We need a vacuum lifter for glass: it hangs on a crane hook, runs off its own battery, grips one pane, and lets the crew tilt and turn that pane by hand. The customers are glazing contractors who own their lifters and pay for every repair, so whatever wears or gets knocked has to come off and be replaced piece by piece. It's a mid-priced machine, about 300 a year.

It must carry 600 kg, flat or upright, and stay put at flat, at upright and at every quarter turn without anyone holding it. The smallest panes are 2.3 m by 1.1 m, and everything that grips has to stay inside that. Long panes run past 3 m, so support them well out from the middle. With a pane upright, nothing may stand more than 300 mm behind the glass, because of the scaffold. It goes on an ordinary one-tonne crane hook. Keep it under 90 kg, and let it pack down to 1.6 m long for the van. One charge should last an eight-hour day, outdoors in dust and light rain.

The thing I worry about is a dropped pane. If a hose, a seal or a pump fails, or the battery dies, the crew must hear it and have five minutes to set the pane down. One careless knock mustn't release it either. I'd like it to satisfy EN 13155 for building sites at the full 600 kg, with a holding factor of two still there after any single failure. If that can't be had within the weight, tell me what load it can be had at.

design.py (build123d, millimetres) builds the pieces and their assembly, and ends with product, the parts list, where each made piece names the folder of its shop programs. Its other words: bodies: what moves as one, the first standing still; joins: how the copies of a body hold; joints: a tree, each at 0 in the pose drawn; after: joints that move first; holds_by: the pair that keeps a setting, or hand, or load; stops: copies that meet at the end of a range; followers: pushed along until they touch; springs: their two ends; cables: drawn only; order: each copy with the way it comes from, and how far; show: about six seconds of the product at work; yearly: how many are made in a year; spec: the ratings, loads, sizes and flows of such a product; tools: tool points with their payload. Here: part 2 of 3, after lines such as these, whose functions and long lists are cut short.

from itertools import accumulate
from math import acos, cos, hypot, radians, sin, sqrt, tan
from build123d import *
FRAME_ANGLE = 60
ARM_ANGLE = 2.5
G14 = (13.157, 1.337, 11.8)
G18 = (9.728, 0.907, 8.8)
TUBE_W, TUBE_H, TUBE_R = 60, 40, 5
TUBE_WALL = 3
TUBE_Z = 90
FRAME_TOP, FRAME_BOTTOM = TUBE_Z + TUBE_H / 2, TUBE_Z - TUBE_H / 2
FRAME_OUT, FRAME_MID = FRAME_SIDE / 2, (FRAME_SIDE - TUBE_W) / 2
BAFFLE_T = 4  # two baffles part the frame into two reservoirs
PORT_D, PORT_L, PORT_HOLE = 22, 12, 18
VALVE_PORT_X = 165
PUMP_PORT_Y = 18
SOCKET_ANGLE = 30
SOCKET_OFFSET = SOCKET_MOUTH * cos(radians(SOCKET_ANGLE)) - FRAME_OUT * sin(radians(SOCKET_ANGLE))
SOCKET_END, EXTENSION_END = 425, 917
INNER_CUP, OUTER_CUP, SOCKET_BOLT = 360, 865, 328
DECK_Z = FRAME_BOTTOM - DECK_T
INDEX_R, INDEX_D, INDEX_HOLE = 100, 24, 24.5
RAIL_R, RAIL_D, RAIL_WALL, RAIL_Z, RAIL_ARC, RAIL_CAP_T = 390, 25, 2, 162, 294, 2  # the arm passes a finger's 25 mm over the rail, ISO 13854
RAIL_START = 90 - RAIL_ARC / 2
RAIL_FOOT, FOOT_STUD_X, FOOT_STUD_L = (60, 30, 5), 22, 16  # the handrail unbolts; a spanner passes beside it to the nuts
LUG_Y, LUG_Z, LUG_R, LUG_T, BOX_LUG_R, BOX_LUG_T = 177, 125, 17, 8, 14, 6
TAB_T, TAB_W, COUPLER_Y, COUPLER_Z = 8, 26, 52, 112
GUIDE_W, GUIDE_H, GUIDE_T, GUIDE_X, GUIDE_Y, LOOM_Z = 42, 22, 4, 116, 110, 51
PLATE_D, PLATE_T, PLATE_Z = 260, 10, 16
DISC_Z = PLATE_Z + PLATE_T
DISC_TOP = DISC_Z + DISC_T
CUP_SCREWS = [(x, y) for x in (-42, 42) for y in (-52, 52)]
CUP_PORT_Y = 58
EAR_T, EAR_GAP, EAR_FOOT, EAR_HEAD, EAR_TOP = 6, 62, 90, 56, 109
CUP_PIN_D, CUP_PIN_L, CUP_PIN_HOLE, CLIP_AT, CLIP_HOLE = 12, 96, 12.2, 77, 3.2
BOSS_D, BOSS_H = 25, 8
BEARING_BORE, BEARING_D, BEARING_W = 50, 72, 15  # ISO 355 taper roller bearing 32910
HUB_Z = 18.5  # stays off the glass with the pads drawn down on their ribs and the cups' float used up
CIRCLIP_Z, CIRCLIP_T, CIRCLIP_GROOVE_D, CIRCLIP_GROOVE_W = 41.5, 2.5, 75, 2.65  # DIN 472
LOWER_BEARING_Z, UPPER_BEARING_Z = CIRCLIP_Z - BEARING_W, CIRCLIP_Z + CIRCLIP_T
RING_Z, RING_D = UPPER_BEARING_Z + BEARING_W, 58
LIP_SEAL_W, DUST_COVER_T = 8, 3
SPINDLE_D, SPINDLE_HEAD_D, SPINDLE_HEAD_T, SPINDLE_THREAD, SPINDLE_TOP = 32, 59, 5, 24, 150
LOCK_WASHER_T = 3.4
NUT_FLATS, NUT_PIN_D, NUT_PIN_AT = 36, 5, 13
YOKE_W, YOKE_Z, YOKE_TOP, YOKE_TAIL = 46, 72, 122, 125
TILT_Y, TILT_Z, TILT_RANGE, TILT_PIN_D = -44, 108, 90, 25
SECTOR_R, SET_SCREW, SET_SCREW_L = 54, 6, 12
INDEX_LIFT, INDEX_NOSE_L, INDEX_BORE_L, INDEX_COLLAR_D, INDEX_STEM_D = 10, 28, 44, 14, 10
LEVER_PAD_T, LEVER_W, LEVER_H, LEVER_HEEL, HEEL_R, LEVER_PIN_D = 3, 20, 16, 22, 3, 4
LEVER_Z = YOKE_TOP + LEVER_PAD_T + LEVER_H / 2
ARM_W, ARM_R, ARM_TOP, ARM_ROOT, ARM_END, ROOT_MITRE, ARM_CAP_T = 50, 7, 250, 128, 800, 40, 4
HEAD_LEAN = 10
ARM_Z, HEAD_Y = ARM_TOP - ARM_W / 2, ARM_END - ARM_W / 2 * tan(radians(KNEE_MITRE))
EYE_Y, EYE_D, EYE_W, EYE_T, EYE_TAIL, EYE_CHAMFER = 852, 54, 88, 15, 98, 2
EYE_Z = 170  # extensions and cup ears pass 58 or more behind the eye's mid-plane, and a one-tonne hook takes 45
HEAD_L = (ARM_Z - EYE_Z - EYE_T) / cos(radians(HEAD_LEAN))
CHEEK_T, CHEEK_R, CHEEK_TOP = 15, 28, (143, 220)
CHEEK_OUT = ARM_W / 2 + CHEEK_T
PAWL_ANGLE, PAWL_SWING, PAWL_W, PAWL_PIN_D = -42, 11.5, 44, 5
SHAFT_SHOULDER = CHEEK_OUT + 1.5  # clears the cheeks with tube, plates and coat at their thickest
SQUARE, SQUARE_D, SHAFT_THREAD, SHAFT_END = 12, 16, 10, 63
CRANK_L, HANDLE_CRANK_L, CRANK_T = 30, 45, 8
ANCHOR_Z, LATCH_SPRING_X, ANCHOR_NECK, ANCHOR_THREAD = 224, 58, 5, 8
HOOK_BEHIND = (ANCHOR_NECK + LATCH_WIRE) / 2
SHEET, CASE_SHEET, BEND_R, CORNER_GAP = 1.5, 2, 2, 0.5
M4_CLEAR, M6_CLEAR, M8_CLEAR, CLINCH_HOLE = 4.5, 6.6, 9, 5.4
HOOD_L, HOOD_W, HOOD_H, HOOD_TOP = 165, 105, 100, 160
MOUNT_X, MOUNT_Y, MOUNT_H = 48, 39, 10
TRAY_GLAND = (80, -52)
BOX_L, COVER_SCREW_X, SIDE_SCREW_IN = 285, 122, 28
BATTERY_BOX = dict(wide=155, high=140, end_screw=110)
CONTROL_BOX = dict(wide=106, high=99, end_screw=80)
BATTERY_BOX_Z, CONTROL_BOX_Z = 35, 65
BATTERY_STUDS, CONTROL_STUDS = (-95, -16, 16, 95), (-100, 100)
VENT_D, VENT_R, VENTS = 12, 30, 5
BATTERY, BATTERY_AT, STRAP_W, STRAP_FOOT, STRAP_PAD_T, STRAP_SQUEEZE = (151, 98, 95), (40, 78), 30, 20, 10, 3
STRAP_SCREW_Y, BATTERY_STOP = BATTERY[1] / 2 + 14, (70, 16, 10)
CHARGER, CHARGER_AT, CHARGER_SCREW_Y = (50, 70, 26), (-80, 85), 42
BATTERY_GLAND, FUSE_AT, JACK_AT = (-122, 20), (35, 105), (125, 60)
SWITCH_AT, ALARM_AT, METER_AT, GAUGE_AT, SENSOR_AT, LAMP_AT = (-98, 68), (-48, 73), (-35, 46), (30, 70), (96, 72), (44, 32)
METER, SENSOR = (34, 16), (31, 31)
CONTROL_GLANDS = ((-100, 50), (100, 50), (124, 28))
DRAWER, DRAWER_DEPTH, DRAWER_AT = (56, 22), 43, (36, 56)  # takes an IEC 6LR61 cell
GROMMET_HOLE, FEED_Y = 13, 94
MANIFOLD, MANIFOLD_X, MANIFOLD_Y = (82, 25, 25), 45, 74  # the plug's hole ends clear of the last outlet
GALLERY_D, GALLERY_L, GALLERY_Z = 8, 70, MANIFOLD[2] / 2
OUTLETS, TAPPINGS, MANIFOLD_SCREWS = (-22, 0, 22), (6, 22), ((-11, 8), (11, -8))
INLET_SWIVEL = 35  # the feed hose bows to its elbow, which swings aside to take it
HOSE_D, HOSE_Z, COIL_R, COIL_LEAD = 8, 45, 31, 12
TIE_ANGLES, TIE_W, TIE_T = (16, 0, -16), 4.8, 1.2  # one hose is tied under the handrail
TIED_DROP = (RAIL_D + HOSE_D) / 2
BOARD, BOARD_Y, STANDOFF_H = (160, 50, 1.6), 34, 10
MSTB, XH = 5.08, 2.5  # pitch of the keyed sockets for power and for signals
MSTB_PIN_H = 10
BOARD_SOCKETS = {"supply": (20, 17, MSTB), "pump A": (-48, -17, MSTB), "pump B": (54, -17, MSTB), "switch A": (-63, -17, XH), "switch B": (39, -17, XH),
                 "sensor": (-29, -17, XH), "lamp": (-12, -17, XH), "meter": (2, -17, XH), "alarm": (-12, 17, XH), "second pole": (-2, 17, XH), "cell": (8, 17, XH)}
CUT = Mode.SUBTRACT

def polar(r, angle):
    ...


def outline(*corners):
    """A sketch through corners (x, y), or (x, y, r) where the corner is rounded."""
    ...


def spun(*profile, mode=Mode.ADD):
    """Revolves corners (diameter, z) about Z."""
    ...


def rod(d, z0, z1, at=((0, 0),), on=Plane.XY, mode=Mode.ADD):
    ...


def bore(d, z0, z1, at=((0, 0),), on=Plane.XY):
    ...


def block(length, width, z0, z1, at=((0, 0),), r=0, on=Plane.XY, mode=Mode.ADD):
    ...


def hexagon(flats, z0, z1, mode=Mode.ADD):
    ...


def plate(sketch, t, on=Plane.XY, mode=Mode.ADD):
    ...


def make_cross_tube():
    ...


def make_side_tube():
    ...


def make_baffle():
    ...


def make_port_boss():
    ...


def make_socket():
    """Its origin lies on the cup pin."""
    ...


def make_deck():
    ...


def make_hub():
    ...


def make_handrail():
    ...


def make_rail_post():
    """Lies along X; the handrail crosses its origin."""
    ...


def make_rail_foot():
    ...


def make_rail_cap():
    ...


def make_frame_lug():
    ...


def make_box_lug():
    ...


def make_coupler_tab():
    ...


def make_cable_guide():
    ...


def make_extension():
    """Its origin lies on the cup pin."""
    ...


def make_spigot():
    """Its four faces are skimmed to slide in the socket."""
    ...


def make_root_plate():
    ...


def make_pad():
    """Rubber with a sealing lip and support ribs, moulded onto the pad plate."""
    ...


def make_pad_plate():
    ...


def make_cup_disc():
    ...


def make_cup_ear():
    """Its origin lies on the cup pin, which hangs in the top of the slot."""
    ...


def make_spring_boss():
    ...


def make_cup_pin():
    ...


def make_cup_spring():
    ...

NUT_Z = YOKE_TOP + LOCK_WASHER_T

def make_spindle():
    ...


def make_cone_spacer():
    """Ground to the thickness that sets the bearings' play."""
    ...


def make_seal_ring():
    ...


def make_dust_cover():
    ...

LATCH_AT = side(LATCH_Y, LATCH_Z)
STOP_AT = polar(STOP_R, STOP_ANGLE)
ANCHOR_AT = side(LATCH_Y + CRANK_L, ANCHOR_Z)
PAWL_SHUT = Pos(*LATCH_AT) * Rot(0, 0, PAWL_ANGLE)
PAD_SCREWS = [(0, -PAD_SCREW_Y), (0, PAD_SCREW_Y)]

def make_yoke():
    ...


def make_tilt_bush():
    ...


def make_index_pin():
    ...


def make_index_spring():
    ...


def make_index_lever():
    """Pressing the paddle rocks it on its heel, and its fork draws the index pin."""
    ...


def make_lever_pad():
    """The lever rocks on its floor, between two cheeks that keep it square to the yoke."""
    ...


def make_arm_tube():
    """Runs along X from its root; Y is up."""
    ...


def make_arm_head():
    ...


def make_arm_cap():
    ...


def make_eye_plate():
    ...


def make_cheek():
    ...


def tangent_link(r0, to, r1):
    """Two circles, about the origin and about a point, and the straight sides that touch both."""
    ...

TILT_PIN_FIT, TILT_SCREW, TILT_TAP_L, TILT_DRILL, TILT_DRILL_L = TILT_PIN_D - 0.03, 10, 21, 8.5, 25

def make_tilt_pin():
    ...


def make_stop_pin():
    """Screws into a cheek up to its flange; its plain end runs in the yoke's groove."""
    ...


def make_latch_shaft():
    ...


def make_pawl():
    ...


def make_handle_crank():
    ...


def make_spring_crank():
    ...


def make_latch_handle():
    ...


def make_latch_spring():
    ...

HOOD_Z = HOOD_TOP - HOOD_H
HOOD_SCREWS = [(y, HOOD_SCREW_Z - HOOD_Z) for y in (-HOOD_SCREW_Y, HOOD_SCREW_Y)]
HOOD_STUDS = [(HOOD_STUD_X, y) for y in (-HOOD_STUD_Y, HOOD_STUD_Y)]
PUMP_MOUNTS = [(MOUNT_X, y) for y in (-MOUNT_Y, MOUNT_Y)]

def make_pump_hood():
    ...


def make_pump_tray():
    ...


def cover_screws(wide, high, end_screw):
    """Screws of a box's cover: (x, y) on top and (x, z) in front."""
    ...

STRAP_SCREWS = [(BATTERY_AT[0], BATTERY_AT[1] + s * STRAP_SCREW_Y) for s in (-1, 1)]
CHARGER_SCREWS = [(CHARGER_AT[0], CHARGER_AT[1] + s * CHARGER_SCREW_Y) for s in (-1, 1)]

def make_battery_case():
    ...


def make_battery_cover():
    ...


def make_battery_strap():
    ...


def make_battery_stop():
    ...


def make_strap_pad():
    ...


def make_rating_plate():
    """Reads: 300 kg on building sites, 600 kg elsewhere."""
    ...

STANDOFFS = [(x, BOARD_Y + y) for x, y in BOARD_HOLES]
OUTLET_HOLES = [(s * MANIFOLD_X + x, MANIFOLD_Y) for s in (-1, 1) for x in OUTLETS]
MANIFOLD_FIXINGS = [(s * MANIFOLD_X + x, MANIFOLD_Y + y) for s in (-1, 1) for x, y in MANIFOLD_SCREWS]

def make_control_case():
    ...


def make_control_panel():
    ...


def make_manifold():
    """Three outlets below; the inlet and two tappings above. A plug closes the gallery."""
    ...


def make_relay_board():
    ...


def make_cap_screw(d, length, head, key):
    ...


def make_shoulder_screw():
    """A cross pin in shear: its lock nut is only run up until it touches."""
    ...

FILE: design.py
def make_button_screw(d, length, head, key):
    high = 0.55 * d
    with BuildPart() as screw:
        spun((0, -length), (d - 1, -length), (d, 0.5 - length), (d, 0), (head, 0), (head, 0.2 * high), (0.7 * head, high, 0.4 * d), (0, high))
        hexagon(key, 0.3 * high, high, CUT)
    return screw.part


def make_set_screw():
    with BuildPart() as screw:
        spun((0, -SET_SCREW_L), (SET_SCREW - 2, -SET_SCREW_L), (SET_SCREW, 1 - SET_SCREW_L), (SET_SCREW, 0), (0, 0))
        hexagon(3, -3.5, 0, CUT)
    return screw.part


def make_board_screw():
    with BuildPart() as screw:
        spun((0, -6), (2.3, -6), (3, -5.6), (3, 0), (5.6, 0), (5.6, 2.4, 1.3), (0, 2.4))
        block(3, 0.7, 1, 2.4, mode=CUT)
        block(0.7, 3, 1, 2.4, mode=CUT)
    return screw.part


def nut_body(flats, high):
    corner = flats / cos(radians(30)) + 0.1
    hexagon(flats, 0, high)
    spun((0, 0), (flats - 0.1, 0), (corner, flats / 16), (corner, high - flats / 16), (flats - 0.1, high), (0, high), mode=Mode.INTERSECT)


def make_nut(d, flats, high, insert=0):
    with BuildPart() as nut:
        nut_body(flats, high)
        if insert:
            spun((0, high), (0.94 * flats, high), (0.8 * flats, high + insert), (0, high + insert))
        bore(d, 0, high + insert)
    return nut.part


def make_dome_nut():
    """Once it is tight it is drilled with the spindle and pinned, like the nut of a crane hook."""
    with BuildPart() as nut:
        nut_body(NUT_FLATS, 19.2)
        spun((0, 19.2), (34.2, 19.2), (34.2, 48, 16.7), (0, 48))
        bore(SPINDLE_THREAD, 0, 28.8)
        bore(NUT_PIN_D, -NUT_FLATS, NUT_FLATS, [(0, NUT_PIN_AT)], Plane.XZ)
    return nut.part


def make_washer(inside, outside, t):
    with BuildPart() as washer:
        rod(outside, 0, t)
        bore(inside, 0, t)
    return washer.part


def make_clinch_nut():
    with BuildPart() as nut:
        spun((4, -0.9), (CLINCH_HOLE, -0.9), (CLINCH_HOLE, 0), (7.9, 0), (7.9, 2), (4, 2))
    return nut.part


def make_weld_stud(length=10):
    with BuildPart() as stud:
        spun((0, 0), (6, 0), (6, length - 0.6), (4.8, length), (0, length))
    return stud.part


def make_gland():
    with BuildPart() as gland:
        spun((10, -8), (16, -8), (16, 0), (15.2, 0), (15.2, 5.5), (21.2, 5.5), (21.2, 19), (15.2, 25), (10, 25))
        hexagon(19, 0, 3.5)
        bore(10, 0, 3.5)
    return gland.part


def make_grommet():
    with BuildPart() as grommet:
        spun((HOSE_D + 0.4, -1.5), (17, -1.5, 1), (17, 0), (GROMMET_HOLE, 0), (GROMMET_HOLE, CASE_SHEET), (17, CASE_SHEET), (17, CASE_SHEET + 1.5, 1), (HOSE_D + 0.4, CASE_SHEET + 1.5))
    return grommet.part


def make_cable_tie():
    """Its origin lies in the handrail, and Y points down to the hose."""
    inside, outside = (tangent_link(RAIL_D / 2 + t, (0, TIED_DROP), HOSE_D / 2 + t) for t in (0, TIE_T))
    with BuildPart() as tie:
        plate(outside, TIE_W, Plane.XY.offset(-TIE_W / 2))
        block(8, 5, -4, 4, [(0, TIED_DROP + HOSE_D / 2 + 2.5)], 1)
        plate(inside, 2 * TIE_W, Plane.XY.offset(-TIE_W), CUT)
    return tie.part


def make_r_clip():
    """Its straight leg lies along X in the pin's hole."""
    with BuildPart() as clip:
        with BuildLine():
            FilletPolyline((20, 0), (-30, 0), (-30, 16), (-16, 16), (-8, 3), (0, 9), (9, 3), (20, 10), radius=4)
        with BuildSketch(Plane.YZ.offset(20)):
            Circle(1.5)
        sweep()
    return clip.part


def make_bearing_cup():
    with BuildPart() as cup:
        spun((65, 0), (BEARING_D, 0, 0.6), (BEARING_D, 12), (69.5, 12))
    return cup.part


def make_bearing_cone():
    """The inner ring with its rollers and cage."""
    with BuildPart() as cone:
        spun((BEARING_BORE, 0), (RING_D, 0), (RING_D, 1), (65.3, 1), (69.4, 12), (60, 13.5), (60, BEARING_W), (BEARING_BORE, BEARING_W, 0.6))
    return cone.part


def make_circlip():
    with BuildPart() as clip:
        rod(CIRCLIP_GROOVE_D, 0, CIRCLIP_T)
        bore(64, 0, CIRCLIP_T)
        block(20, 16, 0, CIRCLIP_T, [(BEARING_D / 2, 0)], mode=CUT)
        bore(2.5, 0, CIRCLIP_T, [polar(34.3, a) for a in (-19, 19)])
    return clip.part


def make_lip_seal():
    with BuildPart() as seal:
        spun((BEARING_D, 0), (BEARING_D, LIP_SEAL_W), (RING_D + 2, LIP_SEAL_W), (RING_D, 3), (RING_D, 2), (RING_D + 4, 1), (RING_D + 5, 6), (BEARING_D - 4, 6), (BEARING_D - 4, 0))
    return seal.part


def make_hub_cap():
    with BuildPart() as cap:
        spun((0, 0), (BEARING_D, 0), (BEARING_D, 6), (BEARING_D - 1, 7), (BEARING_D - 4, 7), (BEARING_D - 4, 2), (0, 2))
    return cap.part


def make_tube_plug():
    with BuildPart() as plug:
        block(TUBE_W, TUBE_H, 0, 3, r=TUBE_R)
        fillet(plug.edges().group_by(Axis.Z)[-1], 2)
        block(TUBE_W - 2 * TUBE_WALL, TUBE_H - 2 * TUBE_WALL, -14, 0, r=3)
        block(TUBE_W - 10, TUBE_H - 10, -14, 0, r=2, mode=CUT)
    return plug.part


def make_spring_anchor(reach):
    with BuildPart() as anchor:
        spun((0, -CRANK_T), (ANCHOR_THREAD, -CRANK_T), (ANCHOR_THREAD, 3), (7, 3), (7, reach - 2), (ANCHOR_NECK, reach - 2), (ANCHOR_NECK, reach + 2), (7, reach + 2), (7, reach + 4), (0, reach + 4))
        hexagon(10, 0, 3)
    return anchor.part


# ======== Bought vacuum parts. Z points out of the port that they screw into.
STUD_L, AIRWAY = 8, 6
VALVE_L, SLEEVE_AT, SLEEVE_L, VALVE_STROKE = 71, 22, 30, 8
CATCH_PIVOT, CATCH_W, CATCH_PIN_D, CATCH_SWING = (13, 64), 6, 2.5, 22
COUPLER_L, COUPLER_TAIL, ELBOW_REACH, CHECK_VALVE_L, TEE_L, TEE_REACH = 50, 14, 24, 34, 26, 16
FILTER_THREAD, OUTLET_LEVEL = 10, CONTROL_BOX_Z + CASE_SHEET - HOSE_Z
PUMP_INLET, PUMP_TERMINALS = (34, 12, TUBE_Z - HOOD_TOP + SHEET + MOUNT_H), [(x, -56, -24) for x in (-8, 8)]
SWITCH_TERMINAL = 42


def make_slide_valve():
    """Its inlet and outlet are walled apart. The sleeve bridges their ports or, drawn outward, opens the outlet to the vent groove."""
    with BuildPart() as body:
        rod(G14[0], -STUD_L, 0)
        hexagon(17, 0, SLEEVE_AT)
        rod(16, 0, VALVE_L)
        hexagon(17, SLEEVE_AT + SLEEVE_L + VALVE_STROKE, VALVE_L)
        for x in (-CATCH_W / 2 - 1.8, CATCH_W / 2 + 0.1):
            block(9, 7, x, x + 1.7, [(CATCH_PIVOT[0] - 1, CATCH_PIVOT[1])], 0.5, Plane.YZ)
        rod(CATCH_PIN_D, -CATCH_W / 2 - 1, CATCH_W / 2 + 1, [CATCH_PIVOT], Plane.YZ)
        bore(AIRWAY, -STUD_L, 36)
        bore(AIRWAY, 39, VALVE_L)
        bore(G14[0], VALVE_L - 10, VALVE_L)
        bore(4, -10, 10, [(0, 33.5), (0, 42)], Plane.XZ)
        block(4, 4, 50, 62, [(9, 0)], mode=CUT)
    return body.part


def make_valve_catch():
    """A spring on its pivot drops its nose behind the sleeve, which can't be drawn to vent until the tail is pressed."""
    nose = SLEEVE_AT + SLEEVE_L + 1
    lever = outline((8, nose), (11.5, nose), (16, 63, 3), (23, 77, 1), (20.5, 78.5, 1), (10.5, 66, 2), (10.5, 63, 2), (11.3, 61.5))
    with BuildPart() as catch:
        plate(lever, CATCH_W, Plane.YZ.offset(-CATCH_W / 2))
        bore(CATCH_PIN_D + 0.1, -CATCH_W, CATCH_W, [CATCH_PIVOT], Plane.YZ)
    return catch.part


def make_valve_sleeve():
    with BuildPart() as sleeve:
        spun((16.04, 0), (21, 0), (24, 3), (24, SLEEVE_L - 3), (21, SLEEVE_L), (16.04, SLEEVE_L), (16.04, 23), (21, 23), (21, 8), (16.04, 8))
    return sleeve.part


def make_valve_tee():
    branch = [(0, FEED_Y - PORT_L - VALVE_L)]
    with BuildPart() as tee:
        rod(G14[0], -STUD_L, TEE_L)
        hexagon(14, 0, 4)
        rod(12, 0, TEE_REACH, branch, Plane.YZ)
        bore(AIRWAY + 1, -STUD_L, 2)
        bore(FILTER_THREAD, 2, TEE_L)
        bore(AIRWAY, 0, TEE_REACH, branch, Plane.YZ)
    return tee.part


def make_drain_plug():
    with BuildPart() as plug:
        rod(G14[0], -STUD_L, 0)
        hexagon(17, 0, 7)
    return plug.part


def make_check_valve():
    with BuildPart() as valve:
        rod(G14[0], -STUD_L, CHECK_VALVE_L)
        hexagon(17, 0, 22)
        bore(AIRWAY, -STUD_L, CHECK_VALVE_L)
    return valve.part


def make_vacuum_switch():
    with BuildPart() as switch:
        rod(G14[0], -STUD_L, 0)
        hexagon(22, 0, 14)
        rod(21, 14, SWITCH_TERMINAL - 8)
        block(0.8, 6.3, SWITCH_TERMINAL - 8, SWITCH_TERMINAL, [(-4, 0), (4, 0)])
        bore(3, -STUD_L, 4)
    return switch.part


def make_filter():
    """Cap and mesh cage; it unscrews from the end of the tee."""
    with BuildPart() as cap:
        hexagon(12, 0, 8)
        rod(FILTER_THREAD, -STUD_L, 0)
        rod(AIRWAY + 0.8, -TEE_L, 0)
        bore(AIRWAY, -TEE_L, -STUD_L)
        block(FILTER_THREAD, 4, 4 - TEE_L, -STUD_L - 1, mode=CUT)
    return cap.part


def make_elbow(thread, stud, flats, level, barrel, reach, way):
    with BuildPart() as elbow:
        rod(thread, -stud, 0)
        hexagon(flats, 0, level - barrel / 2 - 1)
        spun((0, 0), (barrel + 1, 0), (barrel + 1, level + barrel / 2 + 2, 1.5), (0, level + barrel / 2 + 2))
        rod(barrel, 0, reach, [(0, level)], Plane.YZ)
        bore(way + 0.5, -stud, level + way / 2 + 0.5)
        bore(way, 0, reach, [(0, level)], Plane.YZ)
    return elbow.part


def make_quick_coupler():
    with BuildPart() as coupler:
        spun((0, -COUPLER_TAIL), (11, -COUPLER_TAIL), (11, -TAB_T), (G14[0], -TAB_T), (G14[0], 10), (20, 10, 1), (20, 30, 1), (11, 30), (11, 34), (14, 34), (14, COUPLER_L, 1), (0, COUPLER_L))
        hexagon(19, 0, 8)
        bore(AIRWAY, -COUPLER_TAIL, COUPLER_L)
    return coupler.part


def make_pump():
    """Hangs by its foot: motor, crankcase, and the diaphragm head with inlet and silenced exhaust."""
    x, y, z = PUMP_INLET
    with BuildPart() as pump:
        block(30, 2 * MOUNT_Y + 18, -7, 0, r=6)
        rod(40, -22, 50, [(0, -24)], Plane.XZ)
        block(44, 42, -64, -22, [(0, -23)], 8, Plane.XZ)
        block(28, 66, -66, -24, [(x, -35)], 5, Plane.XZ)
        rod(12, -24, -y, [(x, z)], Plane.XZ)
        rod(12, -24, -4, [(x, -20)], Plane.XZ)
        bore(AIRWAY, -30, 0, [(x, z), (x, -20)], Plane.XZ)
        block(4, 0.8, 50, 56, [(tx, tz) for tx, _, tz in PUMP_TERMINALS], on=Plane.XZ)
        bore(4, -7, 0, [(0, -MOUNT_Y), (0, MOUNT_Y)])
    return pump.part


def make_pump_mount():
    with BuildPart() as mount:
        spun((0, -6), (4, -6), (4, 0), (15, 0), (15, MOUNT_H), (4, MOUNT_H), (4, 2.5), (0, 2.5))
    return mount.part


# ======== Bought electrical parts. A panel's face is z = 0.
BATTERY_POLES, POLE_H = [(-65, y) for y in (-25, 25)], 6
CHARGER_POLES = [(x, 0) for x in (-15, -5, 5, 15)]
BLOCK_DEPTH, ALARM_DEPTH, METER_DEPTH, SENSOR_DEPTH, LAMP_DEPTH, FUSE_DEPTH, JACK_DEPTH = 40, 34, 20, 36, 20, 38, 13
BARB_DEPTH, BARB_X, BARB_REACH = 26, 7, 14
SECOND_POLE_Y = -12


def terminals(depth, pitch, count=2, d=2, y=0):
    rod(d, -depth, 5 - depth, [((k - (count - 1) / 2) * pitch, y) for k in range(count)])


def barbs():
    block(24, 12, -BARB_DEPTH - 5, -BARB_DEPTH + 8)
    rod(3, 0, BARB_REACH, [(-BARB_X, -BARB_DEPTH), (BARB_X, -BARB_DEPTH)], Plane.XZ)


def snap_case(length, width, depth, sheet=SHEET):
    """Bezel, display and case of a panel instrument, with a springy catch at each end."""
    block(length + 4, width + 4, 0, 3, r=2)
    block(length - 6, width - 6, 2.5, 3, mode=CUT)
    block(length, width, -depth, 0, r=1)
    for s in (-1, 1):
        block(1.2, width, -depth, 0, [(s * (length / 2 - 1.6), 0)], mode=CUT)
        plate(outline((s * length / 2, -sheet), (s * (length / 2 + 0.55), -sheet), (s * length / 2, -sheet - 4)), 8, Plane.XZ.offset(-4))


def make_battery():
    with BuildPart() as battery:
        block(*BATTERY[:2], 0, BATTERY[2], r=4)
        block(6.3, 0.8, BATTERY[2], BATTERY[2] + POLE_H, BATTERY_POLES)
    return battery.part


def make_charger():
    with BuildPart() as charger:
        block(*CHARGER[:2], 0, CHARGER[2], r=3)
        block(20, 2 * CHARGER_SCREW_Y + 12, 0, 2, r=3)
        bore(M4_CLEAR, 0, 2, [(0, -CHARGER_SCREW_Y), (0, CHARGER_SCREW_Y)])
        rod(5, CHARGER[2], CHARGER[2] + POLE_H, CHARGER_POLES)
    return charger.part


def make_fuse_holder():
    with BuildPart() as holder:
        spun((0, 5 - FUSE_DEPTH), (10, 5 - FUSE_DEPTH), (10, -12), (12, -12), (12, 0), (16, 0), (16, 3), (13, 3), (13, 12, 1), (0, 12))
        terminals(FUSE_DEPTH, 6)
    return holder.part


def make_jack():
    with BuildPart() as jack:
        spun((0, -9), (6.5, -9), (6.5, -8), (8, -8), (8, 0), (10, 0), (10, 2), (5.6, 2), (5.6, -7), (2, -7), (2, 0), (0, 0))
        terminals(JACK_DEPTH, 4)
    return jack.part


def make_vent_plug():
    """Its membrane lets the battery's gas out and keeps water from coming in."""
    with BuildPart() as plug:
        spun((0, -6), (VENT_D - 1, -6), (VENT_D, -5), (VENT_D, 0), (17, 0), (17, 3, 1), (0, 3))
    return plug.part


def make_switch_front():
    with BuildPart() as front:
        block(48, 48, 0, 4, r=8)
        spun((0, -14), (22, -14), (22, 4), (46, 4), (44, 13, 1), (0, 13))
        bore(8.1, -14, 13)
    return front.part


def make_switch_knob():
    with BuildPart() as knob:
        spun((0, -38), (8, -38), (8, 0), (40, 0), (38, 8, 2), (0, 8))
        block(44, 11, 2, 18, r=4)
        fillet(knob.edges().group_by(Axis.Z)[-1], 2)
    return knob.part


def make_switch_block():
    with BuildPart() as contacts:
        block(36, 36, 5 - BLOCK_DEPTH, -SHEET, r=5)
        bore(22, -16, 0)
        bore(8.1, -26, 0)
        terminals(BLOCK_DEPTH, 16, d=5)
        terminals(BLOCK_DEPTH, 8, y=SECOND_POLE_Y)
    return contacts.part


def make_alarm():
    with BuildPart() as alarm:
        spun((0, 5 - ALARM_DEPTH), (20, 5 - ALARM_DEPTH), (20, -14), (22, -14), (22, 0), (29, 0), (29, 6), (27, 6), (26, 19, 6), (0, 19))
        terminals(ALARM_DEPTH, 8)
    return alarm.part


def make_lamp():
    with BuildPart() as lamp:
        spun((0, 5 - LAMP_DEPTH), (8, 5 - LAMP_DEPTH), (8, 0), (10, 0), (9, 2), (5, 2), (5, 5, 2), (0, 5))
        terminals(LAMP_DEPTH, 4)
    return lamp.part


def make_gauge():
    with BuildPart() as gauge:
        spun((0, -20), (48, -20), (48, 0), (56, 0), (55, 5, 2), (45, 5), (45, 3), (0, 3))
        barbs()
    return gauge.part


def make_gauge_glass():
    with BuildPart() as glass:
        rod(45, 3, 4.5)
        with BuildSketch(Plane.XY.offset(4.5)):
            with PolarLocations(18, 11, -45, 270, endpoint=True):  # a tick for each 10 kPa
                Rectangle(4, 0.6)
        extrude(amount=-0.3, mode=CUT)
    return glass.part


def make_meter():
    with BuildPart() as meter:
        snap_case(*METER, METER_DEPTH - 5)
        terminals(METER_DEPTH, 4)
    return meter.part


def make_sensor():
    with BuildPart() as sensor:
        snap_case(*SENSOR, 20)
        barbs()
        terminals(SENSOR_DEPTH, 4, 3)
    return sensor.part


def make_backup_cell():
    """A drawer with the alarm's own cell; it pulls out by its lip."""
    with BuildPart() as drawer:
        snap_case(*DRAWER, DRAWER_DEPTH - 5, CASE_SHEET)
        block(20, 3, 2, 6, r=1)
        terminals(DRAWER_DEPTH, 8)
    return drawer.part


# ======== Places
def facing(at, z, x=None):
    return Location(Plane(origin=at, x_dir=x, z_dir=z))


FLIP, HALF_TURN = Rot(180, 0, 0), Rot(0, 0, 180)
FRAME = Rot(0, 0, FRAME_ANGLE)
HALVES = [FRAME * HALF_TURN, FRAME]  # circuit A, circuit B
HANDS = (1, -1, 1, -1)
SPOKES = [FRAME * Rot(0, 0, a) * Pos(0, hand * SOCKET_OFFSET)  # far, left, near, right
          for a, hand in zip((SOCKET_ANGLE, 180 - SOCKET_ANGLE, 180 + SOCKET_ANGLE, -SOCKET_ANGLE), HANDS)]
FAR, LEFT, NEAR, RIGHT = SPOKES
LONG_SPOKES = [FAR, NEAR]
CUP_SEATS = [s * Pos(INNER_CUP, 0) for s in SPOKES] + [s * Pos(OUTER_CUP, 0) for s in LONG_SPOKES]
PORT_SIDES, ELBOW_WAYS = (1, -1, -1, -1, 1, 1), (180, 0, 180, -16, 180, 160)
CUPS = [seat * Rot(0, 0, 90 - 90 * s) for seat, s in zip(CUP_SEATS, PORT_SIDES)]
ELBOWS = [seat * Pos(0, s * CUP_PORT_Y, DISC_Z) * Rot(0, 0, way) for seat, s, way in zip(CUP_SEATS, PORT_SIDES, ELBOW_WAYS)]
CUP_PINS = [seat * facing((0, -EAR_GAP / 2 - EAR_T - 0.3, TUBE_Z), (0, 1, 0), (1, 0, 0)) for seat in CUP_SEATS]
COUPLER_SEATS = ((312, 1), (312, -1), (312, 1), (406, 1))  # along the socket, side
COUPLER_TABS = [spoke * facing((x - s * TAB_T / 2, s * COUPLER_Y, COUPLER_Z), (s, 0, 0), (0, s, 0)) for spoke, (x, s) in zip(SPOKES, COUPLER_SEATS)]
COUPLERS = [spoke * facing((x + TAB_T / 2, s * COUPLER_Y, COUPLER_Z), (1, 0, 0), (0, 0, 1)) for spoke, (x, s) in zip(SPOKES, COUPLER_SEATS)]
POST_FEET = [(s * Pos(sqrt(RAIL_R ** 2 - SOCKET_OFFSET ** 2), 0)).position for s in SPOKES]
RAIL_FEET = [s * Pos(sqrt(RAIL_R ** 2 - SOCKET_OFFSET ** 2), 0, FRAME_TOP) for s in SPOKES]
RAIL_STUDS = [foot * Pos(x, 0, 0) for foot in RAIL_FEET for x in (-FOOT_STUD_X, FOOT_STUD_X)]
RAIL = FRAME * Pos(0, 0, RAIL_Z) * Rot(0, 0, RAIL_START)
TIES = [FRAME * Rot(0, 0, a) * facing((RAIL_R, 0, RAIL_Z), (0, 1, 0), (1, 0, 0)) for a in TIE_ANGLES]
VALVE_PORTS = [FRAME * facing((s * VALVE_PORT_X, FRAME_OUT + PORT_L, TUBE_Z), (0, 1, 0), (1, 0, 0)) for s in (-1, 1)]  # the catches hang below
TEES = [port * Pos(0, 0, VALVE_L) * turn for port, turn in zip(VALVE_PORTS, (Location(), HALF_TURN))]
DRAIN_PORTS = [FRAME * facing((s * VALVE_PORT_X, -FRAME_OUT - PORT_L, TUBE_Z), (0, -1, 0), (1, 0, 0)) for s in (-1, 1)]
CHECK_PORTS, SWITCH_PORTS = ([half * facing((FRAME_OUT + PORT_L, y, TUBE_Z), (1, 0, 0), (0, 1, 0)) for half in HALVES] for y in (-PUMP_PORT_Y, PUMP_PORT_Y))

ARM = Rot(0, 0, ARM_ANGLE)
SIDE = ARM * facing((0, TILT_Y, TILT_Z), (1, 0, 0), (0, 1, 0))
LATCH = SIDE * Pos(*LATCH_AT)
INDEX = ARM * Pos(0, INDEX_R)
SPINDLE = ARM * Rot(0, 0, 90)
ARM_TUBE = ARM * facing((0, -ARM_ROOT, ARM_Z), (-1, 0, 0), (0, -1, 0))
SIDES = [FLIP, Location()]  # left, right

PUMP_BOXES = [half * Pos(FRAME_OUT, 0, HOOD_Z) for half in HALVES]
PUMPS = [box * Pos(MOUNT_X, 0, HOOD_H - SHEET - MOUNT_H) for box in PUMP_BOXES]
POWER = FRAME * HALF_TURN * Pos(0, FRAME_OUT, BATTERY_BOX_Z)
CONTROL = FRAME * Pos(0, FRAME_OUT, CONTROL_BOX_Z)
PANEL = CONTROL * Pos(0, 0, CONTROL_BOX["high"])
BATTERY_PLACE, CHARGER_PLACE = POWER * Pos(*BATTERY_AT, CASE_SHEET), POWER * Pos(*CHARGER_AT, CASE_SHEET)
FUSE, JACK = (POWER * facing((-BOX_L / 2, *at), (-1, 0, 0), (0, 1, 0)) for at in (FUSE_AT, JACK_AT))
VENT_PORTS = [POWER * facing((BOX_L / 2, BATTERY_BOX["wide"] / 2 + y, BATTERY_BOX["high"] / 2 + z), (1, 0, 0), (0, 1, 0))
              for y, z in [polar(VENT_R, 90 + 360 * k / VENTS) for k in range(VENTS)]]
MANIFOLDS = [CONTROL * Pos(0, MANIFOLD_Y, CASE_SHEET) * turn * Pos(MANIFOLD_X, 0) for turn in (HALF_TURN, Location())]
GALLERY_PORTS = [m * facing((MANIFOLD[0] / 2, 0, GALLERY_Z), (1, 0, 0), (0, 0, 1)) for m in MANIFOLDS]
OUTLET_ELBOWS = [CONTROL * Pos(*at, CASE_SHEET) * Rot(0, 0, -90) * FLIP for at in OUTLET_HOLES]
INLET_ELBOWS = [m * Pos(OUTLETS[0], 0, MANIFOLD[2]) * Rot(0, 0, s * INLET_SWIVEL) for m, s in zip(MANIFOLDS, (-1, 1))]
SENSE_ELBOWS = [CONTROL * Pos(s * (MANIFOLD_X + x), MANIFOLD_Y, CASE_SHEET + MANIFOLD[2]) * Rot(0, 0, -90) for s in (-1, 1) for x in TAPPINGS[::s]]
CELL = CONTROL * facing((BOX_L / 2, *DRAWER_AT), (1, 0, 0), (0, 1, 0))
STUDS = ([(box * Pos(*at, FRAME_TOP - HOOD_Z), SHEET) for box in PUMP_BOXES for at in HOOD_STUDS]
         + [(POWER * facing((x, 0, TUBE_Z - BATTERY_BOX_Z), (0, 1, 0)), CASE_SHEET) for x in BATTERY_STUDS]
         + [(CONTROL * facing((x, 0, TUBE_Z - CONTROL_BOX_Z), (0, 1, 0)), CASE_SHEET) for x in CONTROL_STUDS])
GLANDS = ([(box * Pos(*TRAY_GLAND, SHEET), SHEET) for box in PUMP_BOXES]  # those in the floors stand inside, which leaves the looms room to bend clear of the glass
          + [(POWER * facing((BATTERY_GLAND[0], 0, BATTERY_GLAND[1]), (0, -1, 0), (1, 0, 0)), CASE_SHEET)]
          + [(CONTROL * Pos(*at, CASE_SHEET), CASE_SHEET) for at in CONTROL_GLANDS])


def cover_fixings(box, sizes):
    top, front = cover_screws(**sizes)
    return [box * Pos(*at, sizes["high"]) for at in top] + [box * facing((x, sizes["wide"], z), (0, 1, 0)) for x, z in front]


HOOD_FIXINGS = [box * facing((x, *at), (way, 0, 0)) for box in PUMP_BOXES for x, way in ((0, -1), (HOOD_W, 1)) for at in HOOD_SCREWS]
LID_FIXINGS = cover_fixings(POWER, BATTERY_BOX) + cover_fixings(CONTROL, CONTROL_BOX)
FLOOR_FIXINGS = [POWER * Pos(*at, 2 * CASE_SHEET) for at in STRAP_SCREWS + CHARGER_SCREWS]
BOX_FIXINGS = HOOD_FIXINGS + LID_FIXINGS
CLINCH_NUTS = [place * FLIP * Pos(0, 0, grip) for places, grip in ((HOOD_FIXINGS, 2 * SHEET), (LID_FIXINGS, SHEET + CASE_SHEET), (FLOOR_FIXINGS, 2 * CASE_SHEET)) for place in places]


# ======== Hoses and wires
def points(place, *local):
    return [(place * Pos(*p)).position for p in local]


def run(corners, d):
    """Points and directions along straights through the corners, with bends of a little over three diameters."""
    ways = [(b - a).normalized() for a, b in zip(corners, corners[1:])]
    path = [(corners[0], ways[0])]
    for corner, before, after in zip(corners[1:], ways, ways[1:]):
        reach = 3.1 * d * tan(radians(before.get_angle(after)) / 2)
        if reach > 0.5:
            path += [(corner - before * reach, before), (corner + after * reach, after)]
    return path + [(corners[-1], ways[-1])]


def led_through(before, loops, after):
    """Joins the turns of a coil to the runs before and after it, each in line with the end that it meets."""
    (first, way_in), (last, way_out) = loops[0], loops[-1]
    return run([*before, first - way_in * COIL_LEAD, first], HOSE_D) + loops[1:-1] + run([last, last + way_out * COIL_LEAD, *after], HOSE_D)


def coiled(before, axis, turns, start, after):
    """A hose that winds about a level axis between two runs. It begins above the axis (start 90) or below it (-90)."""
    line, steps = Edge.make_bezier(*axis), round(8 * turns) + 2
    leans = [radians(80) * min(1, (k + 0.5) / 3, (steps - k - 0.5) / 3) for k in range(steps)]
    along, around = ([0, *accumulate(map(f, leans))] for f in (cos, sin))
    loops = []
    for a, b in zip(along, around):
        across, rise = polar(COIL_R, start + 360 * turns * b / around[-1])
        loops.append(line @ (a / along[-1]) + (line % (a / along[-1])).cross(Vector(0, 0, across)) + Vector(0, 0, rise))
    ways = [line % 0, *[(b - a).normalized() for a, b in zip(loops, loops[2:])], line % 1]
    return led_through(before, list(zip(loops, ways)), after)


def looped(before, axis, turns, start, after):
    """A few close turns, which the hose enters and leaves on a tangent. Negative turns wind the other way round."""
    line, steps = axis[1] - axis[0], round(8 * abs(turns))
    frame, loops = Plane(axis[0], line.cross(Vector(0, 0, 1)), -line), []
    for k in range(steps + 1):
        angle = start + 360 * turns * k / steps
        way = Vector(*polar(COIL_R * radians(360 * turns), angle + 90), -line.length).normalized()
        loops.append((frame.from_local_coords((*polar(COIL_R, angle), -line.length * k / steps)), frame.from_local_coords(way) - frame.origin))
    return led_through(before, loops, after)


def cable(path, d, finish="black plastic", ends_on="frame"):
    bodies = ["frame"] * (len(path) - 1) + [ends_on]
    return {"d": d, "finish": finish, "through": [[body, list(p), list(way)] for body, (p, way) in zip(bodies, path)]}


def hoses():
    outlets = [points(FRAME, (x, FRAME_OUT + y - ELBOW_REACH, HOSE_Z), (x, lane, HOSE_Z)) for (x, y), lane in zip(OUTLET_HOLES, (196, 170, 196, 210, 150, 184))]  # three of circuit A, three of B
    tails = [points(c, (0, 0, -COUPLER_TAIL - 26), (0, 0, -COUPLER_TAIL)) for c in COUPLERS]
    rises = [[Vector(tail[0].X, tail[0].Y, HOSE_Z), *tail] for tail in tails]
    plugs = [points(c, (0, 0, COUPLER_L), (0, 0, COUPLER_L + 15), (0, 0, COUPLER_L + 55)) for c in COUPLERS]
    cups = [points(e, (ELBOW_REACH + 40, 0, HOSE_Z - DISC_Z), (ELBOW_REACH, 0, HOSE_Z - DISC_Z)) for e in ELBOWS]
    over = [points(LEFT, (x, -70, z), (x, -70, 126), (x, 58, 122), (x, 58, HOSE_Z)) for x, z in ((281, 54), (291, 40))]
    to_cups = [
        run([*outlets[2], *points(FRAME, (10, 196, HOSE_Z), (40, 196, 57), (80, 196, 57)), *points(FAR, (215, 62, HOSE_Z), (275, 63, HOSE_Z)), *cups[0]], HOSE_D),
        run([plugs[1][0], plugs[1][2], *cups[1]], HOSE_D),
        run([*outlets[0], *points(FRAME, (-140, 205, HOSE_Z)), *over[1], *points(NEAR, (285, -CUP_PORT_Y, HOSE_Z)), cups[2][1]], HOSE_D),
        looped([plugs[3][0], *points(RIGHT, (468, COUPLER_Y, COUPLER_Z))], points(RIGHT, (490, 44, 81), (468, -68, 81)), 2.5, 90, cups[3]),
        coiled(plugs[0][:2], points(FAR, (415, 70, 81), (730, 68, 81)), 6.5, 90, cups[4]),
        coiled([plugs[2][0], plugs[2][2], *points(NEAR, (422, COUPLER_Y, 55), (435, -46, 55))], points(NEAR, (500, -46, 37), (700, -46, 37)), 3, 90,
               [*points(NEAR, (750, -40, HOSE_Z)), *cups[5]]),
    ]
    tied = [(*points(tie, (0, TIED_DROP, 0)), -Plane(tie).z_dir) for tie in TIES]
    onto_rail, off_rail = tied[0][0] - tied[0][1] * 20, tied[-1][0] + tied[-1][1] * 8
    to_couplers = [
        run([*outlets[5], *points(FRAME, (130, 184, HOSE_Z)), *rises[0]], HOSE_D),
        run([*outlets[1], *points(FRAME, (-130, 170, HOSE_Z)), *rises[1]], HOSE_D),
        run([*outlets[3], *points(FRAME, (-16, 208, 57), (-80, 190, 57), (-140, 190, 54)), *over[0], *points(FRAME, (-235, -100, HOSE_Z)), *rises[2]], HOSE_D),
        [*looped([*outlets[4], *points(FRAME, (150, 150, HOSE_Z)), *points(FAR, (250, -46, HOSE_Z))], points(FAR, (275, -76, 92), (352, -82, 108)), -2.25, 180, [onto_rail, tied[0][0]])[:-1], *tied,
         *looped([tied[-1][0], off_rail], points(RIGHT, (378, 100, 110), (326, 100, 104)), 2, 90, [*points(RIGHT, (316, COUPLER_Y, 120), (366, COUPLER_Y, COUPLER_Z)), tails[3][1]])[1:]],
    ]
    bow, level = (FEED_Y - MANIFOLD_Y) / sin(radians(INLET_SWIVEL)), CASE_SHEET + MANIFOLD[2] + OUTLET_LEVEL
    feeds = [run([*points(tee, *[(x, 0, FEED_Y - PORT_L - VALVE_L) for x in (TEE_REACH, 45)]), *points(CONTROL, (s * 75, FEED_Y, level)),
                  *points(elbow, (bow, 0, OUTLET_LEVEL), (ELBOW_REACH, 0, OUTLET_LEVEL))], HOSE_D) for tee, elbow, s in zip(TEES, INLET_ELBOWS, (-1, 1))]
    suction = [run([*points(port, (0, 0, CHECK_VALVE_L), (0, 0, MOUNT_X + PUMP_INLET[0] - PORT_L)), *points(pump, PUMP_INLET)], HOSE_D) for port, pump in zip(CHECK_PORTS, PUMPS)]
    senses = [run([*points(elbow, (12, 0, 9), (MANIFOLD_Y - lane, 0, 9)), *points(PANEL, (x + s * BARB_X, lane, -BARB_DEPTH), (x + s * BARB_X, y - BARB_REACH, -BARB_DEPTH))], 4)
              for elbow, (x, y), s, lane in zip(SENSE_ELBOWS, (SENSOR_AT, GAUGE_AT, GAUGE_AT, SENSOR_AT), (-1, -1, 1, 1), (24, 38, 42, 42))]
    return ([cable(path, HOSE_D, ends_on=f"cup {k}") for k, path in enumerate(to_cups, 1)] + [cable(path, HOSE_D) for path in to_couplers + feeds + suction]
            + [cable(path, 4, "blue plastic") for path in senses])


def strands(corners, count, r):
    """The corners of wires that lie side by side round one way."""
    ways = [(b - a).normalized() for a, b in zip(corners, corners[1:])]
    bundle = [[Plane(corners[0], z_dir=ways[0]).from_local_coords(polar(r, 360 * k / count))] for k in range(count)]
    for corner, way, onward in zip(corners[1:], ways, ways[1:] + ways[-1:]):
        for wire in bundle:
            wire.append(wire[-1] + way * ((corner - wire[-1]).dot(way + onward) / way.dot(way + onward)))
    return bundle

def wires():
    heavy, motor, signal, red, black = 3, 2.4, 1.6, "red plastic", "black plastic"  # 2.5, 1.5 and 0.33 mm2

    def socket(name, pin, level):
        x, y, pitch = BOARD_SOCKETS[name]
        return points(CONTROL, *[(x + pin * pitch, BOARD_Y + y, z) for z in (level, STANDOFF_H + BOARD[2] + MSTB_PIN_H * (pitch == MSTB))])

    def under_panel(at, x, depth, level):
        return points(CONTROL, *[(at[0] + x, at[1], z) for z in (CONTROL_BOX["high"] - depth, level)])

    def pole(place, at, z, rise):
        return points(place, (*at, z), (*at, z + rise))

    def into_control(gland, dip, level):
        x, y = CONTROL_GLANDS[gland]
        return points(CONTROL, (x, y - 35, -dip), (x, y, -dip), (x, y, level))

    def battery(k, rise):
        return pole(BATTERY_PLACE, BATTERY_POLES[k], BATTERY[2] + POLE_H, rise)

    def charger(k, rise):
        return pole(CHARGER_PLACE, CHARGER_POLES[k], CHARGER[2] + POLE_H, rise)

    across, up = BATTERY_GLAND
    plus, minus = strands([*points(POWER, (across, 24, 55), (across, 24, up), (across, -40, up)),
                           *points(FRAME, (-across, -GUIDE_Y - 10, LOOM_Z), (-across, GUIDE_Y + 10, LOOM_Z), (-across, GUIDE_Y + 35, 29)), *into_control(2, 36, 40)], 2, 1.6)
    leads = [
        ([*battery(0, 14), *pole(FUSE, (3, 0), -FUSE_DEPTH, -20)[::-1]], heavy, red),
        ([*pole(FUSE, (-3, 0), -FUSE_DEPTH, -20), *plus, *under_panel(SWITCH_AT, 8, BLOCK_DEPTH, 42)[::-1]], heavy, black),
        ([*battery(1, 14), *points(POWER, (-60, 70, 115)), *minus, *socket("supply", 1, 36)], heavy, black),
        ([*under_panel(SWITCH_AT, -8, BLOCK_DEPTH, 46), *points(CONTROL, (-80, 45, 38)), *socket("supply", 0, 38)], heavy, red),
        ([*pole(JACK, (2, 0), -JACK_DEPTH, -20), *charger(0, 18)[::-1]], signal, red),
        ([*pole(JACK, (-2, 0), -JACK_DEPTH, -30), *charger(1, 24)[::-1]], signal, black),
        ([*charger(2, 60), *pole(FUSE, (-3, 0), -FUSE_DEPTH, -30)[::-1]], motor, red),
        ([*charger(3, 92), *battery(1, 22)[::-1]], motor, black),
    ]
    for k, (circuit, s) in enumerate((("A", -1), ("B", 1))):
        box, pump, switch, lane = PUMP_BOXES[k], PUMPS[k], SWITCH_PORTS[k], s * (GUIDE_X - 6)
        loom = strands([*points(box, (*TRAY_GLAND, 40), (*TRAY_GLAND, -34), (0, TRAY_GLAND[1], -34)),
                        *points(FRAME, (lane, GUIDE_Y - 30, LOOM_Z), (lane, GUIDE_Y + 10, LOOM_Z), (lane, GUIDE_Y + 35, 30)), *into_control(k, 35, 37)], 4, 1.8)
        for pin, (x, y, z) in enumerate(PUMP_TERMINALS):
            leads.append(([*points(pump, (x, y, z), (x, y - 18, z)), *loom[pin], *socket(f"pump {circuit}", pin, 34)], motor, black))
            blade = 8 * pin - 4
            leads.append(([*pole(switch, (blade, 0), SWITCH_TERMINAL, 7 + 2 * pin), *points(switch, (-22, 10, SWITCH_TERMINAL + 8 + 2 * pin)), *loom[2 + pin],
                           *socket(f"switch {circuit}", pin, 37)], signal, black))
    leads += [([*pole(CELL, (8 * pin - 4, 0), -DRAWER_DEPTH, -10), *socket("cell", pin, 58)], signal, (red, black)[pin]) for pin in range(2)]
    for name, at, depth, pitch, count, level in (("alarm", ALARM_AT, ALARM_DEPTH, 8, 2, 57), ("meter", METER_AT, METER_DEPTH, 4, 2, 64),
                                                 ("second pole", (SWITCH_AT[0], SWITCH_AT[1] + SECOND_POLE_Y), BLOCK_DEPTH, 8, 2, 52),
                                                 ("lamp", LAMP_AT, LAMP_DEPTH, 4, 2, 48), ("sensor", SENSOR_AT, SENSOR_DEPTH, 4, 3, 52)):
        leads += [([*under_panel(at, (pin - (count - 1) / 2) * pitch, depth, level), *socket(name, pin, level)], signal, (red, black, "white plastic")[pin]) for pin in range(count)]
    return [cable(run(corners, d), d, finish) for corners, d, finish in leads]


def copies(piece, places):
    return [place * piece for place in places]


if __name__ == "__main__":
    assembly = Compound(children=[
        FRAME * Pos(0, 0, DECK_Z) * make_deck(),  # Deck-1
        Pos(0, 0, HUB_Z) * make_hub(),  # Hub-1
        *copies(make_cross_tube(), [half * Rot(0, 0, -90) * Pos(0, FRAME_MID, TUBE_Z) for half in HALVES]),  # Cross tube
        *copies(make_side_tube(), [half * Pos(0, 0, TUBE_Z) * flip * Pos(0, FRAME_MID) for half in HALVES for flip in SIDES]),  # Side tube
        *copies(make_baffle(), [half * facing((-BAFFLE_T / 2, -FRAME_MID, TUBE_Z), (1, 0, 0), (0, 1, 0)) for half in HALVES]),  # Baffle
        *copies(make_port_boss(), [port * FLIP for port in VALVE_PORTS + DRAIN_PORTS + CHECK_PORTS + SWITCH_PORTS]),  # Port boss
        *copies(make_socket(), [s * Pos(INNER_CUP, 0, TUBE_Z) * Rot(90 - 90 * hand, 0, 0) for s, hand in zip(SPOKES, HANDS)]),  # Socket
        *copies(make_rail_post(), [facing(foot + (0, 0, RAIL_Z), (-foot.Y, foot.X, 0), (0, 0, -1)) for foot in POST_FEET]),  # Rail post
        *copies(make_rail_foot(), RAIL_FEET),  # Rail foot
        *copies(make_weld_stud(FOOT_STUD_L), RAIL_STUDS),  # Rail stud
        *copies(make_nut(6, 10, 5.2, 1.8), [stud * Pos(0, 0, RAIL_FOOT[2]) for stud in RAIL_STUDS]),  # Rail nut
        RAIL * make_handrail(),  # Handrail-1
        *copies(make_rail_cap(), [RAIL * Rot(0, 0, a) * facing((RAIL_R, 0, 0), (0, way, 0)) for a, way in ((0, -1), (RAIL_ARC, 1))]),  # Rail cap
        FRAME * facing((BAFFLE_T / 2, LUG_Y, LUG_Z), (1, 0, 0), (0, 1, 0)) * make_frame_lug(),  # Frame lug-1
        *copies(make_coupler_tab(), COUPLER_TABS),  # Coupler tab
        *copies(make_cable_guide(), [FRAME * facing((a * GUIDE_X, b * GUIDE_Y, LOOM_Z), (0, -1, 0), (1, 0, 0)) for a, b in ((-1, 1), (1, 1), (1, -1))]),  # Cable guide
        *copies(make_weld_stud(), [place for place, _ in STUDS]),  # Weld stud
        *copies(make_extension(), [s * Pos(OUTER_CUP, 0, TUBE_Z) for s in LONG_SPOKES]),  # Extension
        *copies(make_spigot(), [s * Pos(INNER_CUP, 0, TUBE_Z) for s in LONG_SPOKES]),  # Spigot
        *copies(make_root_plate(), [s * facing((SOCKET_END, 0, TUBE_Z), (1, 0, 0), (0, 1, 0)) for s in LONG_SPOKES]),  # Root plate
        *copies(make_tube_plug(), [s * facing((EXTENSION_END, 0, TUBE_Z), (1, 0, 0), (0, 1, 0)) for s in LONG_SPOKES]),  # Tube plug
        *copies(make_shoulder_screw(), [s * Pos(SOCKET_BOLT, 0, FRAME_TOP) for s in LONG_SPOKES]),  # Extension bolt
        *copies(make_nut(10, 16, 8.4, 3), [s * Pos(SOCKET_BOLT, 0, FRAME_BOTTOM) * FLIP for s in LONG_SPOKES]),  # Extension nut

        *copies(make_pad(), CUPS),  # Pad
        *copies(make_pad_plate(), [cup * Pos(0, 0, PLATE_Z) for cup in CUPS]),  # Pad plate
        *copies(make_cup_disc(), [cup * Pos(0, 0, DISC_Z) for cup in CUPS]),  # Cup disc
        *copies(make_cup_ear(), [cup * facing((0, s * EAR_GAP / 2, TUBE_Z), (0, s, 0), (-s, 0, 0)) for cup in CUPS for s in (-1, 1)]),  # Cup ear
        *copies(make_spring_boss(), [cup * Pos(0, 0, z) for z in (DISC_TOP, FRAME_BOTTOM - BOSS_H) for cup in CUPS]),  # Spring boss
        *copies(make_cup_spring(), [cup * Pos(0, 0, DISC_TOP) for cup in CUPS]),  # Cup spring
        *copies(make_cap_screw(8, 16, 13, 6), [cup * Pos(*at, DISC_TOP) for cup in CUPS for at in CUP_SCREWS]),  # Cup screw
        *copies(make_elbow(G14[0], STUD_L, 17, HOSE_Z - DISC_Z, 14, ELBOW_REACH, AIRWAY), ELBOWS),  # Cup elbow
        *copies(make_cup_pin(), CUP_PINS),  # Cup pin
        *copies(make_r_clip(), [pin * Pos(0, 0, CLIP_AT) for pin in CUP_PINS]),  # R-clip

        Pos(0, 0, CIRCLIP_Z) * make_circlip(),  # Circlip-1
        *copies(make_bearing_cup(), [Pos(0, 0, CIRCLIP_Z) * FLIP, Pos(0, 0, UPPER_BEARING_Z)]),  # Bearing cup
        *copies(make_bearing_cone(), [Pos(0, 0, CIRCLIP_Z) * FLIP, Pos(0, 0, UPPER_BEARING_Z)]),  # Bearing cone
        Pos(0, 0, CIRCLIP_Z) * make_cone_spacer(),  # Cone spacer-1
        SPINDLE * Pos(0, 0, LOWER_BEARING_Z) * make_spindle(),  # Spindle-1
        Pos(0, 0, RING_Z) * make_seal_ring(),  # Seal ring-1
        Pos(0, 0, FRAME_BOTTOM - DUST_COVER_T - LIP_SEAL_W) * make_lip_seal(),  # Lip seal-1
        Pos(0, 0, FRAME_BOTTOM) * FLIP * make_dust_cover(),  # Dust cover-1
        Pos(0, 0, HUB_Z) * make_hub_cap(),  # Hub cap-1
        SIDE * make_yoke(),  # Yoke-1
        Pos(0, 0, YOKE_TOP) * make_washer(25.3, 39, LOCK_WASHER_T),  # Lock washer-1
        SPINDLE * Pos(0, 0, NUT_Z) * make_dome_nut(),  # Dome nut-1
        SPINDLE * facing((0, -NUT_FLATS / 2, NUT_Z + NUT_PIN_AT), (0, 1, 0)) * make_washer(3, NUT_PIN_D, NUT_FLATS),  # Nut pin-1
        *copies(make_tilt_bush(), [SIDE * s * Pos(0, 0, YOKE_W / 2) * FLIP for s in SIDES]),  # Tilt bush
        INDEX * Pos(0, 0, DECK_Z) * make_index_pin(),  # Index pin-1
        INDEX * Pos(0, 0, DECK_Z + INDEX_NOSE_L) * make_index_spring(),  # Index spring-1
        INDEX * Pos(0, 0, YOKE_TOP) * make_lever_pad(),  # Lever pad-1
        *copies(make_button_screw(4, 8, 7.6, 2.5), [INDEX * Pos(*at, YOKE_TOP + LEVER_PAD_T) for at in PAD_SCREWS]),  # Pad screw
        INDEX * Pos(0, 0, LEVER_Z) * make_index_lever(),  # Index lever-1
        INDEX * facing((0, -LEVER_W / 2, LEVER_Z), (0, 1, 0)) * make_washer(2.4, LEVER_PIN_D, LEVER_W),  # Lever pin-1

        ARM_TUBE * make_arm_tube(),  # Arm tube-1
        ARM * Pos(0, -HEAD_Y, ARM_Z) * Rot(-HEAD_LEAN, 0, 0) * facing((0, 0, -HEAD_L), (1, 0, 0), (0, 0, 1)) * make_arm_head(),  # Arm head-1
        ARM_TUBE * Rot(0, 0, -ROOT_MITRE) * facing((0, 0, 0), (-1, 0, 0), (0, 1, 0)) * make_arm_cap(),  # Arm cap-1
        ARM * Pos(0, -EYE_Y, EYE_Z) * make_eye_plate(),  # Eye plate-1
        *copies(make_cheek(), [SIDE * Pos(0, 0, z) for z in (-CHEEK_OUT, ARM_W / 2)]),  # Cheek
        SIDE * make_tilt_pin(),  # Tilt pin-1
        *copies(make_washer(10.5, 30, 2.5), [SIDE * s * Pos(0, 0, CHEEK_OUT) for s in SIDES]),  # Tilt washer
        *copies(make_button_screw(TILT_SCREW, 20, 17.5, 6), [SIDE * s * Pos(0, 0, CHEEK_OUT + 2.5) for s in SIDES]),  # Tilt screw
        *copies(make_set_screw(), [SIDE * s * facing((TILT_PIN_FIT / 2 + SET_SCREW_L, 0, CHEEK_OUT - CHEEK_T / 2), (1, 0, 0)) for s in SIDES]),  # Set screw
        *copies(make_stop_pin(), [SIDE * Pos(*STOP_AT) * s * Pos(0, 0, CHEEK_OUT) * FLIP for s in SIDES]),  # Stop pin
        LATCH * make_latch_shaft(),  # Latch shaft-1
        SIDE * PAWL_SHUT * make_pawl(),  # Pawl-1
        SIDE * PAWL_SHUT * facing((0, -16, 0), (0, 1, 0)) * make_washer(3, PAWL_PIN_D, 32),  # Pawl pin-1
        LATCH * Pos(0, 0, -SHAFT_SHOULDER - CRANK_T) * Rot(0, 0, 90) * make_handle_crank(),  # Handle crank-1
        LATCH * Pos(0, 0, SHAFT_SHOULDER) * make_spring_crank(),  # Spring crank-1
        *copies(make_nut(SHAFT_THREAD, 16, 8.4, 3), [LATCH * s * Pos(0, 0, SHAFT_SHOULDER + CRANK_T) for s in SIDES]),  # Latch nut
        LATCH * Pos(0, HANDLE_CRANK_L, -SHAFT_SHOULDER - CRANK_T) * make_latch_handle(),  # Latch handle-1
        LATCH * Pos(CRANK_L, 0, SHAFT_SHOULDER + CRANK_T) * make_spring_anchor(LATCH_SPRING_X - SHAFT_SHOULDER - CRANK_T),  # Crank anchor-1
        SIDE * Pos(*ANCHOR_AT, CHEEK_OUT) * make_spring_anchor(LATCH_SPRING_X - CHEEK_OUT),  # Cheek anchor-1
        LATCH * facing((CRANK_L, -HOOK_BEHIND, LATCH_SPRING_X), (0, 1, 0), (1, 0, 0)) * make_latch_spring(),  # Latch spring-1

        *copies(make_slide_valve(), VALVE_PORTS),  # Slide valve
        *copies(make_valve_sleeve(), [port * Pos(0, 0, SLEEVE_AT) for port in VALVE_PORTS]),  # Valve sleeve
        *copies(make_valve_catch(), VALVE_PORTS),  # Valve catch
        *copies(make_valve_tee(), TEES),  # Valve tee
        *copies(make_filter(), [tee * Pos(0, 0, TEE_L) for tee in TEES]),  # Filter
        *copies(make_drain_plug(), DRAIN_PORTS + GALLERY_PORTS),  # Drain plug
        *copies(make_check_valve(), CHECK_PORTS),  # Check valve
        *copies(make_vacuum_switch(), SWITCH_PORTS),  # Vacuum switch
        *copies(make_quick_coupler(), COUPLERS),  # Quick coupler
        *copies(make_cable_tie(), TIES),  # Cable tie
        *copies(make_pump_hood(), PUMP_BOXES),  # Pump hood
        *copies(make_pump_tray(), PUMP_BOXES),  # Pump tray
        *copies(make_pump(), PUMPS),  # Pump
        *copies(make_pump_mount(), [box * Pos(*at, HOOD_H - SHEET - MOUNT_H) for box in PUMP_BOXES for at in PUMP_MOUNTS]),  # Pump mount
        *copies(make_button_screw(4, 8, 7.6, 2.5), [box * Pos(*at, HOOD_H) for box in PUMP_BOXES for at in PUMP_MOUNTS]),  # Mount screw

        POWER * make_battery_case(),  # Battery case-1
        *copies(make_battery_stop(), [BATTERY_PLACE * Pos(s * (BATTERY[0] + BATTERY_STOP[1]) / 2, 0) * Rot(0, 0, 90) for s in (-1, 1)]),  # Battery stop
        POWER * make_battery_cover(),  # Battery cover-1
        POWER * Pos(0, BATTERY_BOX["wide"] / 2, BATTERY_BOX["high"]) * make_rating_plate(),  # Rating plate-1
        BATTERY_PLACE * make_battery(),  # Battery-1
        BATTERY_PLACE * make_battery_strap(),  # Battery strap-1
        BATTERY_PLACE * Pos(0, 0, BATTERY[2] - STRAP_SQUEEZE) * make_strap_pad(),  # Strap pad-1
        CHARGER_PLACE * make_charger(),  # Charger-1
        FUSE * make_fuse_holder(),  # Fuse holder-1
        JACK * make_jack(),  # Charging jack-1
        *copies(make_vent_plug(), VENT_PORTS),  # Vent plug

        CONTROL * make_control_case(),  # Control case-1
        CONTROL * make_control_panel(),  # Control panel-1
        FRAME * facing((BAFFLE_T / 2, LUG_Y, LUG_Z), (-1, 0, 0), (0, 0, -1)) * make_box_lug(),  # Box lug-1
        FRAME * facing((BAFFLE_T / 2 - BOX_LUG_T, LUG_Y, LUG_Z), (-1, 0, 0)) * make_cap_screw(8, 25, 13, 6),  # Lug bolt-1
        FRAME * facing((BAFFLE_T / 2 + LUG_T, LUG_Y, LUG_Z), (1, 0, 0)) * make_nut(8, 13, 6.8, 2.4),  # Lug nut-1
        *copies(make_manifold(), MANIFOLDS),  # Manifold
        *copies(make_button_screw(4, 10, 7.6, 2.5), [CONTROL * Pos(*at) * FLIP for at in MANIFOLD_FIXINGS]),  # Manifold screw
        *copies(make_elbow(G18[0], 7, 14, OUTLET_LEVEL, 13, ELBOW_REACH, AIRWAY), OUTLET_ELBOWS + INLET_ELBOWS),  # Manifold elbow
        *copies(make_elbow(5, 4, 10, 9, 8, 12, 2), SENSE_ELBOWS),  # Sense elbow
        *copies(make_grommet(), [CONTROL * facing((s * BOX_L / 2, FEED_Y, TUBE_Z - CONTROL_BOX_Z), (-s, 0, 0)) for s in (-1, 1)]),  # Grommet
        CONTROL * Pos(0, BOARD_Y, STANDOFF_H) * make_relay_board(),  # Relay board-1
        *copies(make_washer(3, 4.2, STANDOFF_H), [CONTROL * Pos(*at) for at in STANDOFFS]),  # Standoff
